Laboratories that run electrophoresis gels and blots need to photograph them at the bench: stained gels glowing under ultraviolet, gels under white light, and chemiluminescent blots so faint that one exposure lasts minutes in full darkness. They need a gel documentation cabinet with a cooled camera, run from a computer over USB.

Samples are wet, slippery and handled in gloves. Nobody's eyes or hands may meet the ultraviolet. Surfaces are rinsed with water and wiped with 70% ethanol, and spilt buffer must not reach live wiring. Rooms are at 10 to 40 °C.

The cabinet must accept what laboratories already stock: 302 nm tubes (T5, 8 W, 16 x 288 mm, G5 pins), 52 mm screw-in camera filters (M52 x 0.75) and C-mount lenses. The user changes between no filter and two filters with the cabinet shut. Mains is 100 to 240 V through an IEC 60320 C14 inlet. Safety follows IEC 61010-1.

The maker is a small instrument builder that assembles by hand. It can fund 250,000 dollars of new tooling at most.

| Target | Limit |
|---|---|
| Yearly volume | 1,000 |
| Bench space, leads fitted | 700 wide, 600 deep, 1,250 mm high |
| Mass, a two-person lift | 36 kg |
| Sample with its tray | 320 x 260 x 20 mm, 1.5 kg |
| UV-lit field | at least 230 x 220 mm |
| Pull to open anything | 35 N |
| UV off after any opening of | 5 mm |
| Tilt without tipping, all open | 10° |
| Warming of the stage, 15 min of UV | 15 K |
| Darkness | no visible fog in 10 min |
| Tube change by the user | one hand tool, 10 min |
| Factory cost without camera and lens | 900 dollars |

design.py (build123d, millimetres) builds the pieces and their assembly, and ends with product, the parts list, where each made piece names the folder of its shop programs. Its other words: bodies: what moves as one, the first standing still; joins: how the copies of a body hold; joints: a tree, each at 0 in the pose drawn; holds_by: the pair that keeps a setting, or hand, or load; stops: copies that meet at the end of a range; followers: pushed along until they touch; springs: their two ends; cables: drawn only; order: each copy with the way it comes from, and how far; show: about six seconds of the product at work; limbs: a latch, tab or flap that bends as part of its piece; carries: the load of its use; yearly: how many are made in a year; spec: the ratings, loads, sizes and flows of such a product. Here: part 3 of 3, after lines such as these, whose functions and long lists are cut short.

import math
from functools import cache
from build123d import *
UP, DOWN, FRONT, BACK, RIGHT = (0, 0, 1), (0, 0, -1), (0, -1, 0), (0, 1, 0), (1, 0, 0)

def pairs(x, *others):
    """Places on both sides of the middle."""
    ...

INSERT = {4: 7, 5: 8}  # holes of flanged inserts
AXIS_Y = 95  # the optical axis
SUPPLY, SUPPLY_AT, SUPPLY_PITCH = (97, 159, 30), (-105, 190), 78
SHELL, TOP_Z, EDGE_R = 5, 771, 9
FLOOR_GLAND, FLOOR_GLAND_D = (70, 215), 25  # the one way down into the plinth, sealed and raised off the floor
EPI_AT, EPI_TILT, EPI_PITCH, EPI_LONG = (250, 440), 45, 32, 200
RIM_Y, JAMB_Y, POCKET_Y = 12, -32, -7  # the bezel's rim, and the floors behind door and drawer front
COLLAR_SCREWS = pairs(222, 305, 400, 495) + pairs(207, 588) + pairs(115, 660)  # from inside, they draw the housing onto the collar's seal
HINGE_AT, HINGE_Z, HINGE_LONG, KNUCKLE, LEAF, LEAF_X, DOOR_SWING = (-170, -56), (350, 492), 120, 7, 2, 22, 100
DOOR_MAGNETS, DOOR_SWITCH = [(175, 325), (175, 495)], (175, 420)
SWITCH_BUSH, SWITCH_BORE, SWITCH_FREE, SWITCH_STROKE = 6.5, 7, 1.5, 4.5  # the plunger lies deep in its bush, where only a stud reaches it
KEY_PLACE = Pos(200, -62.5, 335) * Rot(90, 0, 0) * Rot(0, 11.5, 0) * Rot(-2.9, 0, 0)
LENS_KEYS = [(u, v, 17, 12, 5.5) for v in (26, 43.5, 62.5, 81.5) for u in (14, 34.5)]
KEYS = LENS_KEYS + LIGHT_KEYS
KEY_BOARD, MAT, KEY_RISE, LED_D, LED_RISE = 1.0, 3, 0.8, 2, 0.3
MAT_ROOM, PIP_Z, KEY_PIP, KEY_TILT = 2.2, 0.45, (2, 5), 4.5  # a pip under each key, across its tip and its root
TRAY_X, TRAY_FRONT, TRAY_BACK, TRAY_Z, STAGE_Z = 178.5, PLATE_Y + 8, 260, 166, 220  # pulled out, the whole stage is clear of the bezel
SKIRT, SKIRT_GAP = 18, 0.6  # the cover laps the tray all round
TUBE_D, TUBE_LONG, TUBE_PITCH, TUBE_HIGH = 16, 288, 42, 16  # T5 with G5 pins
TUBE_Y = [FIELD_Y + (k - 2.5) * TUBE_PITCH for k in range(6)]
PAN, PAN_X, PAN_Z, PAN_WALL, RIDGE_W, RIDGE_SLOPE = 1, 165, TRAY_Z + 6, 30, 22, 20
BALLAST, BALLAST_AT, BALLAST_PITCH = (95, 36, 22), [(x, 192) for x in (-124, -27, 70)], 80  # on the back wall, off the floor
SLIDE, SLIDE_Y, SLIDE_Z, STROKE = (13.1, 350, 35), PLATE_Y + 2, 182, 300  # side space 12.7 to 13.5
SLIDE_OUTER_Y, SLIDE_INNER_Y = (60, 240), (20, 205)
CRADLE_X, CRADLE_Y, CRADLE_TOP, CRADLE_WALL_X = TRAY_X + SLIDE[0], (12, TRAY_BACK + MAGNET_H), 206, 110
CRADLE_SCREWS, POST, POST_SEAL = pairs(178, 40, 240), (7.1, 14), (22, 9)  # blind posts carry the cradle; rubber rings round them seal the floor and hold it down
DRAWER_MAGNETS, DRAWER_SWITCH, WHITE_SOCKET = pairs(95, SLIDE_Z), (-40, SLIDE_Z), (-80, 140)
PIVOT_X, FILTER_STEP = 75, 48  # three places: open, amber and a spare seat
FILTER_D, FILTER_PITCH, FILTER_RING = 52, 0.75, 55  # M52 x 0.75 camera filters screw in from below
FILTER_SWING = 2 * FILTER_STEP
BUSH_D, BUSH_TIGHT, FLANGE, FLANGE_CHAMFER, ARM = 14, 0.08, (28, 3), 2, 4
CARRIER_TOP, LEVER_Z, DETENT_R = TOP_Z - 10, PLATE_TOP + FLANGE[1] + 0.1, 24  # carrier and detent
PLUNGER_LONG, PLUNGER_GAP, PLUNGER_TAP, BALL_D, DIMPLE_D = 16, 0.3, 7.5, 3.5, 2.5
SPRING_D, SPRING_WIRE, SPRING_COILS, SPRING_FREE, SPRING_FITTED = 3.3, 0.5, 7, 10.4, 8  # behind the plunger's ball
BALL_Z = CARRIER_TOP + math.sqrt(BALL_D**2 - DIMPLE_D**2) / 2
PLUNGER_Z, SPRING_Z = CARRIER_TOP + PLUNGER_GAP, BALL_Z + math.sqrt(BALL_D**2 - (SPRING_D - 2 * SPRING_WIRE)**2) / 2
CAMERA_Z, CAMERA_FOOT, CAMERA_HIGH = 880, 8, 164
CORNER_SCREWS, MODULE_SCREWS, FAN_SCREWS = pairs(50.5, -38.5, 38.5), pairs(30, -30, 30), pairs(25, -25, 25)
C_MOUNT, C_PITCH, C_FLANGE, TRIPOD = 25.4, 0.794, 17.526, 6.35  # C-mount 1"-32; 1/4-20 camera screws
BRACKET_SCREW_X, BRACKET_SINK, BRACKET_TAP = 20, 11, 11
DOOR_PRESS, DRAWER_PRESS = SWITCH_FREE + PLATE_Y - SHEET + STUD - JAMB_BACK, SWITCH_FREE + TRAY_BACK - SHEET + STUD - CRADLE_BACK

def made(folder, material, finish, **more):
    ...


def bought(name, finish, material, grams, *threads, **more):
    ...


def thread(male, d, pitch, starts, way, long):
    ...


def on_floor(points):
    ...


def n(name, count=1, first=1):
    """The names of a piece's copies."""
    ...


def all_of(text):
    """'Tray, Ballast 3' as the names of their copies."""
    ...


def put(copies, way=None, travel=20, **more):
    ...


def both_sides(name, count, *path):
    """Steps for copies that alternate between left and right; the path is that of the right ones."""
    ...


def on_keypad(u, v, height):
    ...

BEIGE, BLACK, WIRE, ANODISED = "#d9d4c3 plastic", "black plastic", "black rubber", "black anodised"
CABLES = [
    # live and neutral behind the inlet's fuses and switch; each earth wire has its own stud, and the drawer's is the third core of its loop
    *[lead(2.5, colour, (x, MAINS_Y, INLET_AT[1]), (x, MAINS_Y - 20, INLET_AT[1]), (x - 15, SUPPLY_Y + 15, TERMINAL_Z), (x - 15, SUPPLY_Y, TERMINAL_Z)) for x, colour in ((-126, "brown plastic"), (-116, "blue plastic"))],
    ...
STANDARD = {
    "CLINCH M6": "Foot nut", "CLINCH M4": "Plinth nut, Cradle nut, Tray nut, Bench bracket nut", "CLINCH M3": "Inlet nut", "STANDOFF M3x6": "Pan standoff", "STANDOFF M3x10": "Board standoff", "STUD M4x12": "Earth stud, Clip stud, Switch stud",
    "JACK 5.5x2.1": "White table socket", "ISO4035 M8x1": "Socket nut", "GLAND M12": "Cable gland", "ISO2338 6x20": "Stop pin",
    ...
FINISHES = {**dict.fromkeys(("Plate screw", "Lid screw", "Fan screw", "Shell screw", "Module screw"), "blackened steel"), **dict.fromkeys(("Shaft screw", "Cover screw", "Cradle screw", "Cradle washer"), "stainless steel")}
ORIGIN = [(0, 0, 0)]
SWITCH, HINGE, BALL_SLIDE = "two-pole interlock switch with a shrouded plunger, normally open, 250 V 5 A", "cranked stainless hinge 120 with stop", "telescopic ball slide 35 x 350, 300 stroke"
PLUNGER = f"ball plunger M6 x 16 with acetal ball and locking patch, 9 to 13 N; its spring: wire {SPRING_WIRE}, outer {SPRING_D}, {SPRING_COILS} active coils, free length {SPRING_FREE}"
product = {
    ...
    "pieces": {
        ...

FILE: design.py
        "Window rim": made("window_rim", "stainless steel 304", "stainless steel"),
        "Window ledge": made("window_ledge", "stainless steel 304", "stainless steel"),
        "Top plate": made("top_plate", "aluminium 6061-T6", ANODISED),
        "Plate gasket": made("plate_gasket", "foam", "black rubber"),
        "Bush": made("bush", "acetal (POM)", BLACK),
        "Filter shaft": made("filter_shaft", "stainless steel 303", "stainless steel"),
        "Filter lever": made("filter_lever", "aluminium 5052-H32", ANODISED),
        "Filter carrier": made("filter_carrier", "aluminium 5052-H32", ANODISED),
        "Lens seal": made("lens_seal", "foam", "black rubber"),
        "Camera bracket": made("camera_bracket", "aluminium 6061-T6", ANODISED, threads=thread(False, 5, 0.8, on_floor(pairs(BRACKET_SCREW_X, 0)), UP, BRACKET_TAP)),
        "Camera shell": made("camera_shell", "aluminium 6063-T6", "#d2d4d6 paint"),
        "Camera foot": made("camera_foot", "aluminium 6061-T6", "#35333a paint", threads=thread(False, C_MOUNT, C_PITCH, ORIGIN, UP, CAMERA_FOOT)),
        "Camera lid": made("camera_lid", "aluminium 5052-H32", "#d2d4d6 paint"),
        **{piece: {"bought": name, **({"finish": FINISHES[piece]} if piece in FINISHES else {})} for name, pieces in STANDARD.items() for piece in pieces.split(", ")},
        "Foot": bought("rubber foot 50 x 22 with M6 stud", "black rubber", "rubber", 55, thread(True, 6, 1, ORIGIN, UP, 8)),
        "Power supply": bought("enclosed power supply 100-240 V to 12 V 150 W", "aluminium", "aluminium", 480, thread(False, 3, 0.5, [(0, end * SUPPLY_PITCH / 2, 0) for end in (-1, 1)], UP, 6)),
        "Mains inlet": bought("IEC C14 mains inlet with two-pole switch and two fuses 5 x 20 T2A", BLACK, "PA6", 40),
        "Earth terminal": bought("M4 ring terminal", "brass", "brass", 0.4),
        **{name: bought("toothed lock washer DIN 6798 M4", "zinc steel", "steel", 0.2) for name in ("Earth washer", "Panel washer", "Shaft lock washer")},
        "Gland nut": bought("gland locknut M12 x 1.5, 3 high", "chrome", "brass", 2, thread(False, 12, 1.5, ORIGIN, UP, 3)),
        "Post": bought("blind self-clinching standoff M5 x 14", "zinc steel", "steel", 3, thread(False, 5, 0.8, [(0, 0, POST[1])], DOWN, 10)),
        "Post seal": bought("EPDM rubber washer 22 x 7 x 9", WIRE, "rubber EPDM", 4),
        "Floor gland": bought("cable gland M25 x 1.5, IP68, with a slit seal for seven leads", BLACK, "PA6", 18, thread(True, FLOOR_GLAND_D, 1.5, ORIGIN, DOWN, 14)),
        "Floor gland nut": bought("gland locknut M25 x 1.5, 4 high", "chrome", "brass", 9, thread(False, FLOOR_GLAND_D, 1.5, ORIGIN, UP, 4)),
        **{name: bought(f"flanged knurled brass insert M{d}, {INSERT[d]} x 5", "brass", "brass", 2, thread(False, d, pitch, ORIGIN, DOWN, SHELL + 1)) for name, d, pitch in (("Bezel insert", 4, 0.7), ("Top insert", 5, 0.8))},
        "Collar washer": bought("large washer ISO 7093 M6", "blackened steel", "steel", 2.8),
        "Front spacer": bought("spacer sleeve 8 x 4.5 x 8", "stainless steel", "stainless steel 304", 2),
        "Bezel gasket": bought("black foam sealing strip 10 x 8", WIRE, "foam", 10),
        "Cable clip": bought("P-clip for a 5 mm cable", BLACK, "PA6", 0.6),
        **{name: bought("panel nut M10 x 0.75, 2 high", "chrome", "brass", 1.5, thread(False, 10, 0.75, ORIGIN, UP, 2)) for name in ("Drawer switch nut", "Door switch nut", "Plug nut")},
        "Front grommet": bought("blind rubber grommet for a 20 hole, pierced for its lead", WIRE, "rubber", 3),
        "Epi lamp": bought("white LED lamp bar 12 V 4 W", "white plastic", "aluminium", 110, thread(False, 4, 0.7, on_floor(pairs(EPI_PITCH / 2, 0)), BACK, 6)),
        **{name: bought("ferrite pot magnet 16 x 6 with M3 stud, 15 N", "zinc steel", "steel", 7, thread(True, 3, 0.5, ORIGIN, DOWN, 7)) for name in ("Door magnet", "Drawer magnet")},
        **{name: bought(SWITCH, BLACK, "PA6", 14, thread(True, 10, 0.75, ORIGIN, UP, SWITCH_BUSH)) for name in ("Door switch", "Drawer switch")},
        **{name: bought(SWITCH, "steel", "steel", 1) for name in ("Door switch plunger", "Drawer switch plunger")},
        "Hinge": bought(HINGE, "stainless steel", "stainless steel 304", 105),
        "Hinge leaf": bought(HINGE, "stainless steel", "stainless steel 304", 80),
        "Slide": bought(BALL_SLIDE, "zinc steel", "steel", 190),
        "Slide runner": bought(BALL_SLIDE, "zinc steel", "steel", 210),
        "Ballast": bought("dimmable electronic ballast 12 V for 2 x 8 W tubes", "white plastic", "PC", 70, thread(False, 3, 0.5, on_floor(pairs(BALLAST_PITCH / 2, 0)), UP, 6)),
        "Lamp holder": bought("G5 clip-in lamp holder", "white plastic", "PC", 4),
        "UV tube": bought("UV lamp tube T5 8 W 302 nm, 16 x 288, G5", "#d6d0f5 plastic", "glass", 28),
        "Thermal cut-out": bought("bimetal thermal cut-out on an M4 stud, opens at 55 C, 10 A", BLACK, "bakelite", 6, thread(True, 4, 0.7, ORIGIN, DOWN, 6)),
        "UV window": bought("UV-pass optical filter plate 270 x 260 x 4, type U-325C: passes 250 to 390 nm, stops visible light", "#3a1f5c plastic", "glass", 750),
        "Window bed": bought("RTV silicone sealant", WIRE, "silicone", 8),
        "Camera pane": bought("clear optical filter disc 53 x 3: stops 200 to 400 nm, passes visible light", "clear", "glass", 17),
        "Filter ring": bought("flanged filter adapter ring M52 x 0.75", ANODISED, "aluminium", 4, thread(False, FILTER_D, FILTER_PITCH, [(0, 0, -ARM)], UP, ARM + 1)),
        "Amber filter": bought("amber band-pass camera filter 548 to 630 nm, UV and infrared blocked, M52 x 0.75", "#d9821e plastic", "glass", 18, thread(True, FILTER_D, FILTER_PITCH, ORIGIN, UP, 2.5)),
        "Gel": bought("agarose gel 150 x 100 x 6", "#e8b9a0 plastic", "gel", 90, prop=True),
        "Ball plunger": bought(PLUNGER, "steel", "steel", 3, thread(True, 6, 1, ORIGIN, UP, PLUNGER_LONG)),
        "Detent ball": bought(PLUNGER, "white plastic", "acetal (POM)", 0.1),
        "Detent spring": bought(PLUNGER, "steel", "spring steel", 0.1),
        "Dome tape": bought("self-adhesive polyester tape 6 x 0.05, 13 long", "clear", "PET", 0.01, flexible=True),
        "Zoom lens": bought("motor zoom lens 12.5-75 mm f/1.2 with +1 close-up glass, slip C-mount, 12 V 1 W", BLACK, "aluminium", 580, thread(True, C_MOUNT, C_PITCH, ORIGIN, UP, 4)),
        "Sensor module": bought("cooled CCD sensor module 12 V 30 W with heat sink and USB", BLACK, "aluminium", 900, thread(False, 3, 0.5, on_floor(MODULE_SCREWS), UP, 6)),
        "Fan": bought("fan 60 x 15, 12 V 1 W", BLACK, "PBT-GF30", 35),
        "Camera plug": bought("push-pull panel connector M10 with its plug", "chrome", "brass", 25, thread(True, 10, 0.75, ORIGIN, DOWN, 10)),
        "Data plug": bought("mini-USB panel connector M10 with its plug", BLACK, "PA6", 8, thread(True, 10, 0.75, ORIGIN, DOWN, 10)),
        "Camera screw": bought("hexagon bolt 1/4-20 x 3/4", "blackened steel", "steel", 6, thread(True, TRIPOD, 1.27, ORIGIN, DOWN, 19)),
        "USB plug": bought("USB-A plug", BLACK, "PVC", 8),
    },
    "bodies": {
        "cabinet": ["Plinth-1"],
        "door": all_of("Door, Door liner, Switch stud, Door seal, Liner screw 6, Hinge leaf 2, Leaf screw 4"),
        "drawer": all_of("Tray, Drawer front, Drawer plate, Drawer seal, Front spacer 4, Front screw 4, Slide runner 2, Runner screw 4, Ballast 3, Ballast screw 6, Pan standoff 4, "
                         "Lamp pan, Pan screw 4, Thermal cut-out, Cut-out nut, Lamp holder 12, UV tube 6, Tray nut 8, Stage cover, Window rim, Window ledge, Window bed, UV window, Cover screw 4, Gel")
        + ["Switch stud-2", "Cable gland-3", "Gland nut-3", "Earth stud-4", "Earth terminal-4", "Earth washer-4", "Earth nut-4"],
        "filter": all_of("Filter shaft, Filter lever, Filter carrier, Filter ring 2, Amber filter, Shaft washer 2, Shaft lock washer 2, Shaft screw 2"),
        "ball": ["Detent ball-1"],
        "door plunger": ["Door switch plunger-1"],
        "drawer plunger": ["Drawer switch plunger-1"],
    },
    "joins": [
        *[[copy, "Plinth-1", "press"] for copy in all_of("Foot nut 4, Post 4, Plinth nut 2, Bench bracket nut 4")],
        *[[copy, "Chassis-1", "press"] for copy in all_of("Inlet nut 2, Board standoff 4, Earth stud 3")],
        ["Switch stud-1", "Door liner-1", "press"],
        *[[copy, "Housing-1", "press"] for copy in all_of("Bezel insert 4, Top insert 4")],  # knurled, and melted in
        *[[copy, "Cradle-1", "press"] for copy in all_of("Cradle nut 4, Clip stud")],
        *[[copy, "Tray-1", "press"] for copy in all_of("Pan standoff 4, Tray nut 8") + ["Earth stud-4", "Switch stud-2"]],
        *[[copy, "Top plate-1", "press"] for copy in all_of("Bush, Stop pin")],
        ["Bezel gasket-1", "Housing-1", "press"],
        ["Front grommet-1", "Housing-1", "snap"],
        *[["Window rim-1", copy, "weld"] for copy in all_of("Stage cover, Window ledge")],
        *[[copy, "Filter carrier-1", "glue"] for copy in n("Filter ring", 2)],
        *[[copy, "Lamp pan-1", "snap"] for copy in n("Lamp holder", 12)],
        *[[f"Lamp holder-{k + 1}", f"UV tube-{k // 2 + 1}", "clamp"] for k in range(12)],  # a quarter turn into sprung contacts
        *[[f"{a}-1", f"{b}-1", "glue"] for a, b in (("Plate gasket", "Top plate"), ("Camera pane", "Top plate"), ("Key board", "Bezel"), ("Keypad", "Key board"), ("Door seal", "Door liner"), ("Drawer seal", "Drawer plate"),
                                                    ("Window bed", "Window ledge"), ("UV window", "Window bed"))],
        *[[f"Dome tape-{k + 1}", copy, "glue"] for k in range(len(KEYS)) for copy in (f"Key dome-{k + 1}", "Key board-1")],
        ["Gel-1", "UV window-1", "rests"],
    ],
    "joints": [
        {"name": "door", "type": "hinge", "on": "cabinet", "moves": "door", "at": (*HINGE_AT, HINGE_Z[0]), "axis": DOWN, "range": [0, DOOR_SWING], "holds_by": ["Door magnet-1", "Door liner-1"]},
        {"name": "drawer", "type": "slide", "on": "cabinet", "moves": "drawer", "at": (CRADLE_X - 6, 140, SLIDE_Z), "axis": FRONT, "range": [0, STROKE], "holds_by": ["Drawer magnet-1", "Tray-1"]},
        {"name": "filter", "type": "hinge", "on": "cabinet", "moves": "filter", "at": (PIVOT_X, AXIS_Y, TOP_Z), "axis": UP, "range": [0, FILTER_SWING], "holds_by": ["Detent ball-1", "Filter carrier-1"]},
        {"name": "detent", "type": "slide", "on": "cabinet", "moves": "ball", "at": (PIVOT_X, AXIS_Y + DETENT_R, BALL_Z), "axis": UP, "range": [0, 0.9]},
        {"name": "door switch", "type": "slide", "on": "cabinet", "moves": "door plunger", "at": (DOOR_SWITCH[0], JAMB_Y, DOOR_SWITCH[1]), "axis": FRONT, "range": [DOOR_PRESS - SWITCH_STROKE, DOOR_PRESS]},
        {"name": "drawer switch", "type": "slide", "on": "cabinet", "moves": "drawer plunger", "at": (DRAWER_SWITCH[0], CRADLE_Y[1], SLIDE_Z), "axis": FRONT, "range": [DRAWER_PRESS - SWITCH_STROKE, DRAWER_PRESS]},
    ],
    "stops": [
        {"joint": "door", "at": 0, "between": ["Door liner-1", "Door magnet-1"]},
        {"joint": "door", "at": DOOR_SWING, "between": ["Hinge leaf-1", "Hinge-1"]},
        {"joint": "drawer", "at": 0, "between": ["Tray-1", "Drawer magnet-1"]},
        {"joint": "drawer", "at": STROKE, "between": ["Slide runner-1", "Slide-1"]},
        *[{"joint": "filter", "at": end, "between": ["Filter carrier-1", "Stop pin-1"]} for end in (0, FILTER_SWING)],
    ],
    "followers": [
        {"joint": "detent", "between": ["Detent ball-1", "Filter carrier-1"], "toward": -1},
        {"joint": "door switch", "between": ["Door switch plunger-1", "Switch stud-1"], "toward": 1},
        {"joint": "drawer switch", "between": ["Drawer switch plunger-1", "Switch stud-2"], "toward": 1},
    ],

    "limbs": [{"name": f"key {k + 1}", "of": "Keypad-1", "box": [(u - w / 2 + r / 2, v - h / 2 - 0.1, PIP_Z - 0.1), (u + w / 2 - r / 2, v + h / 2 + 0.1, MAT + KEY_RISE + LED_RISE + 0.1)],
               "at": on_keypad(u, v + h / 2, MAT_ROOM), "axis": tuple(KEY_PLACE.x_axis.direction), "range": [0, KEY_TILT]} for k, (u, v, w, h, r) in enumerate(KEYS)],
    "springs": [{"copy": "Detent spring-1", "from": ["ball", (PIVOT_X, AXIS_Y + DETENT_R, SPRING_Z)], "to": ["cabinet", (PIVOT_X, AXIS_Y + DETENT_R, SPRING_Z + SPRING_FITTED)]}],
    "cables": CABLES,
    "order": [
        put("Plinth"), *both_sides("Foot nut", 4, (0, 0, 10), (-60, 0, 0), (0, 0, -40)), *both_sides("Post", 4, (0, 0, -20), (-60, 0, 0), (0, 0, -50)),
        *both_sides("Plinth nut", 2, (0, -10, 0), (-60, 0, 0), (0, 0, -40)), *both_sides("Bench bracket nut", 4, (-60, 0, 0), (0, 0, -60)), put("Foot 4", DOWN),
        {"group": "housing", "steps": [
            put("Housing"), *both_sides("Bezel insert", 4, (0, 20, 0), (-90, 0, 150), (0, -60, 0)), put("Top insert 4", path=[(0, 0, -300), (0, -200, 0)]), put("Front grommet", FRONT),
            put("Lug 2", UP), *[step for part in ("washer", "screw") for step in both_sides(f"Lug {part}", 2, (0, 0, -20), (-60, 0, -300), (0, -60, 0))],
            *both_sides("Epi lamp", 2, (0, 10, 0), (-200, 0, 0), (0, -240, 0)), put("Epi washer 4", FRONT), put("Epi screw 4", FRONT), put("Bezel gasket", FRONT)]},
        put("@housing", UP, 40), put("Floor gland", path=[(0, 0, 200), (0, -260, 0)]), put("Floor gland nut", DOWN, 70),
        *both_sides("Post seal", 4, (0, 0, 20), (-60, 0, 200), (0, -280, 0)),
        {"group": "cradle", "steps": [
            put("Cradle"), *both_sides("Cradle nut", 4, (20, 0, 0)), put("Clip stud", DOWN), put("Cable clip", UP), put("Clip nut", UP), put("White table socket", BACK), put("Socket nut", FRONT),
            put("Drawer magnet 2", FRONT), put(n("Magnet washer", 2, 3), BACK), put(n("Magnet nut", 2, 3), BACK), put("Drawer switch, Drawer switch plunger", BACK), put("Drawer switch nut", FRONT),
            *[put([f"Slide-{k}", f"Slide runner-{k}"], (-side, 0, 0)) for k, side in ((1, -1), (2, 1))], *both_sides("Slide screw", 4, (-30, 0, 0), (0, 0, 60))]},
        put("@cradle", path=[(0, 0, 90), (0, -360, 0)]),
        *[step for part in ("washer", "screw") for step in both_sides(f"Cradle {part}", 4, (0, 0, 20), (-60, 0, 200), (0, -340, 0))],
        {"group": "head", "steps": [
            put("Top plate"), put("Bush", UP, 30), put("Stop pin", DOWN), put("Ball plunger, Detent spring, Detent ball", DOWN), put("Plate gasket", DOWN), put("Filter shaft", DOWN, 40),
            put("Filter lever", UP), put("Shaft washer", UP), put("Shaft lock washer", UP), put("Shaft screw", UP), put("Camera bracket", UP), put("Bracket screw 2", DOWN), put("Lens seal", UP)]},
        put("@head", UP, 40), put("Plate screw 4", UP),
        {"group": "carrier", "steps": [put("Filter carrier"), put("Filter ring 2", UP)]},
        *[put(copies, path=[(0, 0, -300), (0, -260, 0)]) for copies in ("@carrier", ["Shaft washer-2"], ["Shaft lock washer-2"], ["Shaft screw-2"], "Amber filter")],
        {"group": "bezel", "steps": [
            put("Bezel"), put("Door magnet 2", FRONT), put("Magnet washer 2", BACK, 60), put("Magnet nut 2", BACK, 60),
            put("Door switch, Door switch plunger", BACK, 60), put("Door switch nut", FRONT),
            {"group": "keypad", "steps": [put("Key board"), put("Key dome 13", FRONT), put("Dome tape 13", FRONT), put("Keypad", FRONT)]}, put("@keypad", FRONT),
            {"group": "door", "steps": [
                {"group": "liner", "steps": [put("Door liner"), put("Switch stud", FRONT)]}, put("Door"), put("@liner", BACK), put("Liner screw 6", BACK),
                *[step for k in (1, 2) for step in (
                    {"group": f"hinge {k}", "steps": [put([f"Hinge-{k}", f"Hinge leaf-{k}"]), put(n("Hinge screw", 2, 2 * k - 1), FRONT)]}, put(f"@hinge {k}", BACK, 40))],
                put("Leaf screw 4", BACK), put("Door seal", BACK)]},
            put("@door", FRONT, 70), put("Hinge washer 4", BACK, 60), put("Hinge nut 4", BACK, 60)]},
        put("@bezel", FRONT, 60), put("Bezel washer 4", FRONT), put("Bezel screw 4", FRONT), put("Spire screw 2", BACK, 30),
        *[put([f"Collar {part}-{k + 1}"], path=[(0, 40, 0), (-x, 0, SLIDE_Z - z), (0, -120, 0)]) for part in ("washer", "screw") for k, (x, z) in enumerate(COLLAR_SCREWS)],
        {"group": "drawer", "steps": [
            put("Tray"), *both_sides("Tray nut", 8, (-12, 0, 0), (0, 0, 60)), put(n("Pan standoff", 4) + ["Earth stud-4"], DOWN),
            put(["Switch stud-2"], FRONT), *[put([f"Earth {part}-4"], UP, 70) for part in ("terminal", "washer", "nut")], put(["Cable gland-3"], BACK), put(["Gland nut-3"], FRONT),
            put("Ballast 3", UP, 70), put("Ballast screw 6", BACK),
            {"group": "drawer front", "steps": [put("Drawer front"), put("Drawer plate", BACK, 40), put("Drawer seal", BACK, 40)]},
            put("Front spacer 4", FRONT), put("@drawer front", FRONT, 40), put("Front screw 4", BACK, 30),
            {"group": "pan", "steps": [put("Lamp pan"), put("Thermal cut-out", BACK), put("Cut-out nut", FRONT), put("Lamp holder 12", UP)]},
            put("@pan", UP, 100), put("Pan screw 4", UP, 90),
            *[put([f"UV tube-{k + 1}"], UP, 80, turn={"at": (0, y, PAN_Z + PAN + TUBE_HIGH), "axis": RIGHT, "angle": 90}) for k, y in enumerate(TUBE_Y)],
            {"group": "stage", "steps": [put("Stage cover"), put("Window rim", DOWN, 30), put("Window ledge", DOWN, 30), put("Window bed", in_place="poured"), put("UV window", UP)]},
            put("@stage", path=[(0, 0, SKIRT), (0, 10, 0), (0, 0, 50)]), *both_sides("Cover screw", 4, (20, 0, 0)),
            put("Gel", UP, 50)]},  # the user lays the gel on the open drawer
        put("@drawer", FRONT, 380),
        *[put([f"Runner screw-{k + 1}"], path=[(30 * side, 0, 0), (0, 0, 170), (-side * (TRAY_X + 30), AXIS_Y - y, 0), (0, 0, 640)]) for k, (side, y) in enumerate(pairs(1, *SLIDE_INNER_Y))],
        put("Camera pane", UP),  # after the runner screws, which come in through the aperture
        {"group": "camera", "steps": [
            put("Camera foot"), put("Sensor module", UP), put("Module screw 4", DOWN), put("Camera shell", UP, 130), put("Shell screw 4", DOWN),
            {"group": "lid", "steps": [put("Camera lid"), put("Camera plug, Data plug", UP), put("Plug nut 2", DOWN), put("Fan", DOWN), put("Fan screw 4", UP, 30), put("Fan nut 4", DOWN)]},
            put("@lid", UP, 30), put("Lid screw 4", UP), put("Zoom lens", DOWN)]},
        put("@camera", UP, 190), put("Camera washer 2", FRONT), put("Camera screw 2", FRONT, 25),
        # the leads are plugged in while the chassis stands half out
        {"group": "chassis", "steps": [
            put("Chassis"), put("Inlet nut 2", FRONT), put("Board standoff 4, Earth stud 3", DOWN), *[put(f"Earth {part} 3", UP, 60) for part in ("terminal", "washer", "nut")],
            put("Counterweight", DOWN), put("Weight screw 2", UP, 60), put("Cable gland 2", BACK), put("Gland nut 2", FRONT), put("Power supply", UP, 60), put("Supply screw 2", DOWN),
            put("Control board", UP, 60), put("Board screw 4", UP, 60), put("Mains inlet", BACK, 40), put("Inlet screw 2", BACK)]},
        put("@chassis", BACK, 370), put("Panel washer 2", BACK), put("Panel screw 2", BACK), put("USB plug", BACK),
        *both_sides("Bench bracket", 2, (40, 0, 0)), *both_sides("Bench bracket screw", 4, (30, 0, 0)),
    ],
    "show": [
        {"move": {"drawer": STROKE}, "seconds": 1.2}, {"move": {"drawer": 0}, "seconds": 1.2}, {"move": {"door": DOOR_SWING}, "seconds": 1.2},
        {"move": {"filter": FILTER_STEP}, "seconds": 0.5}, {"light": True, "seconds": 0.8}, {"move": {"door": 0, "filter": 0}, "seconds": 1.2},
    ],
    "carries": [{"on": ["UV window-1"], "newtons": 20}],
    "spec": {
        "size": [600, None, None], "grams": 32000,
        "volts": 230, "watts": 110,
        "mates": [["Camera foot-1", "C-mount female"], ["Zoom lens-1", "C-mount male"], ["Camera shell-1", "1/4-20"]],
        "wetted": ["UV window-1", "Stage cover-1", "Window bed-1"], "meets": ["water", "ethanol"], "range_c": [10, 40],
        "acts": [
            {"act": "drawer", "joint": "drawer", "from": 0, "to": STROKE, "grip": "Drawer front-1", "at": (0, -78, 200), "hold": "Housing-1",
             "by": ["Drawer magnet-1", "Drawer magnet-2", ["Slide runner-1", "Slide-1"]], "curve": [[0, 25], [1, 9], [3, 5], [10, 3], [STROKE, 3]], "source": "worked"},
            {"act": "door", "joint": "door", "from": 0, "to": DOOR_SWING, "grip": "Door-1", "at": (185, -80.8, 407), "hold": "Housing-1",
             "by": ["Door magnet-1", "Door magnet-2", ["Hinge leaf-1", "Hinge-1"]], "curve": [[0, 23], [0.2, 7], [0.6, 2], [2, 0.5], [DOOR_SWING, 0.5]], "source": "worked"},
            {"act": "filter lever", "joint": "filter", "from": 0, "to": FILTER_STEP, "grip": "Filter lever-1", "at": (90, 39, 799), "hold": "Housing-1",
             "by": ["Detent spring-1", ["Detent ball-1", "Filter carrier-1"]], "curve": [[0, 5], [3, 1], [FILTER_STEP - 3, 1], [FILTER_STEP, -3]], "source": "worked"},
            {"act": "key press", "joint": f"key {len(LENS_KEYS)}", "from": 0, "to": KEY_TILT, "grip": "Keypad-1", "at": on_keypad(*LENS_KEYS[-1][:2], MAT + KEY_RISE), "hold": "Housing-1",
             "by": [f"Key dome-{len(LENS_KEYS)}"], "curve": [[0, 0], [0.9, 0.1], [3.3, 2.8], [4, 1.9], [KEY_TILT, 2.8]], "source": "worked"},
        ],
    },
}
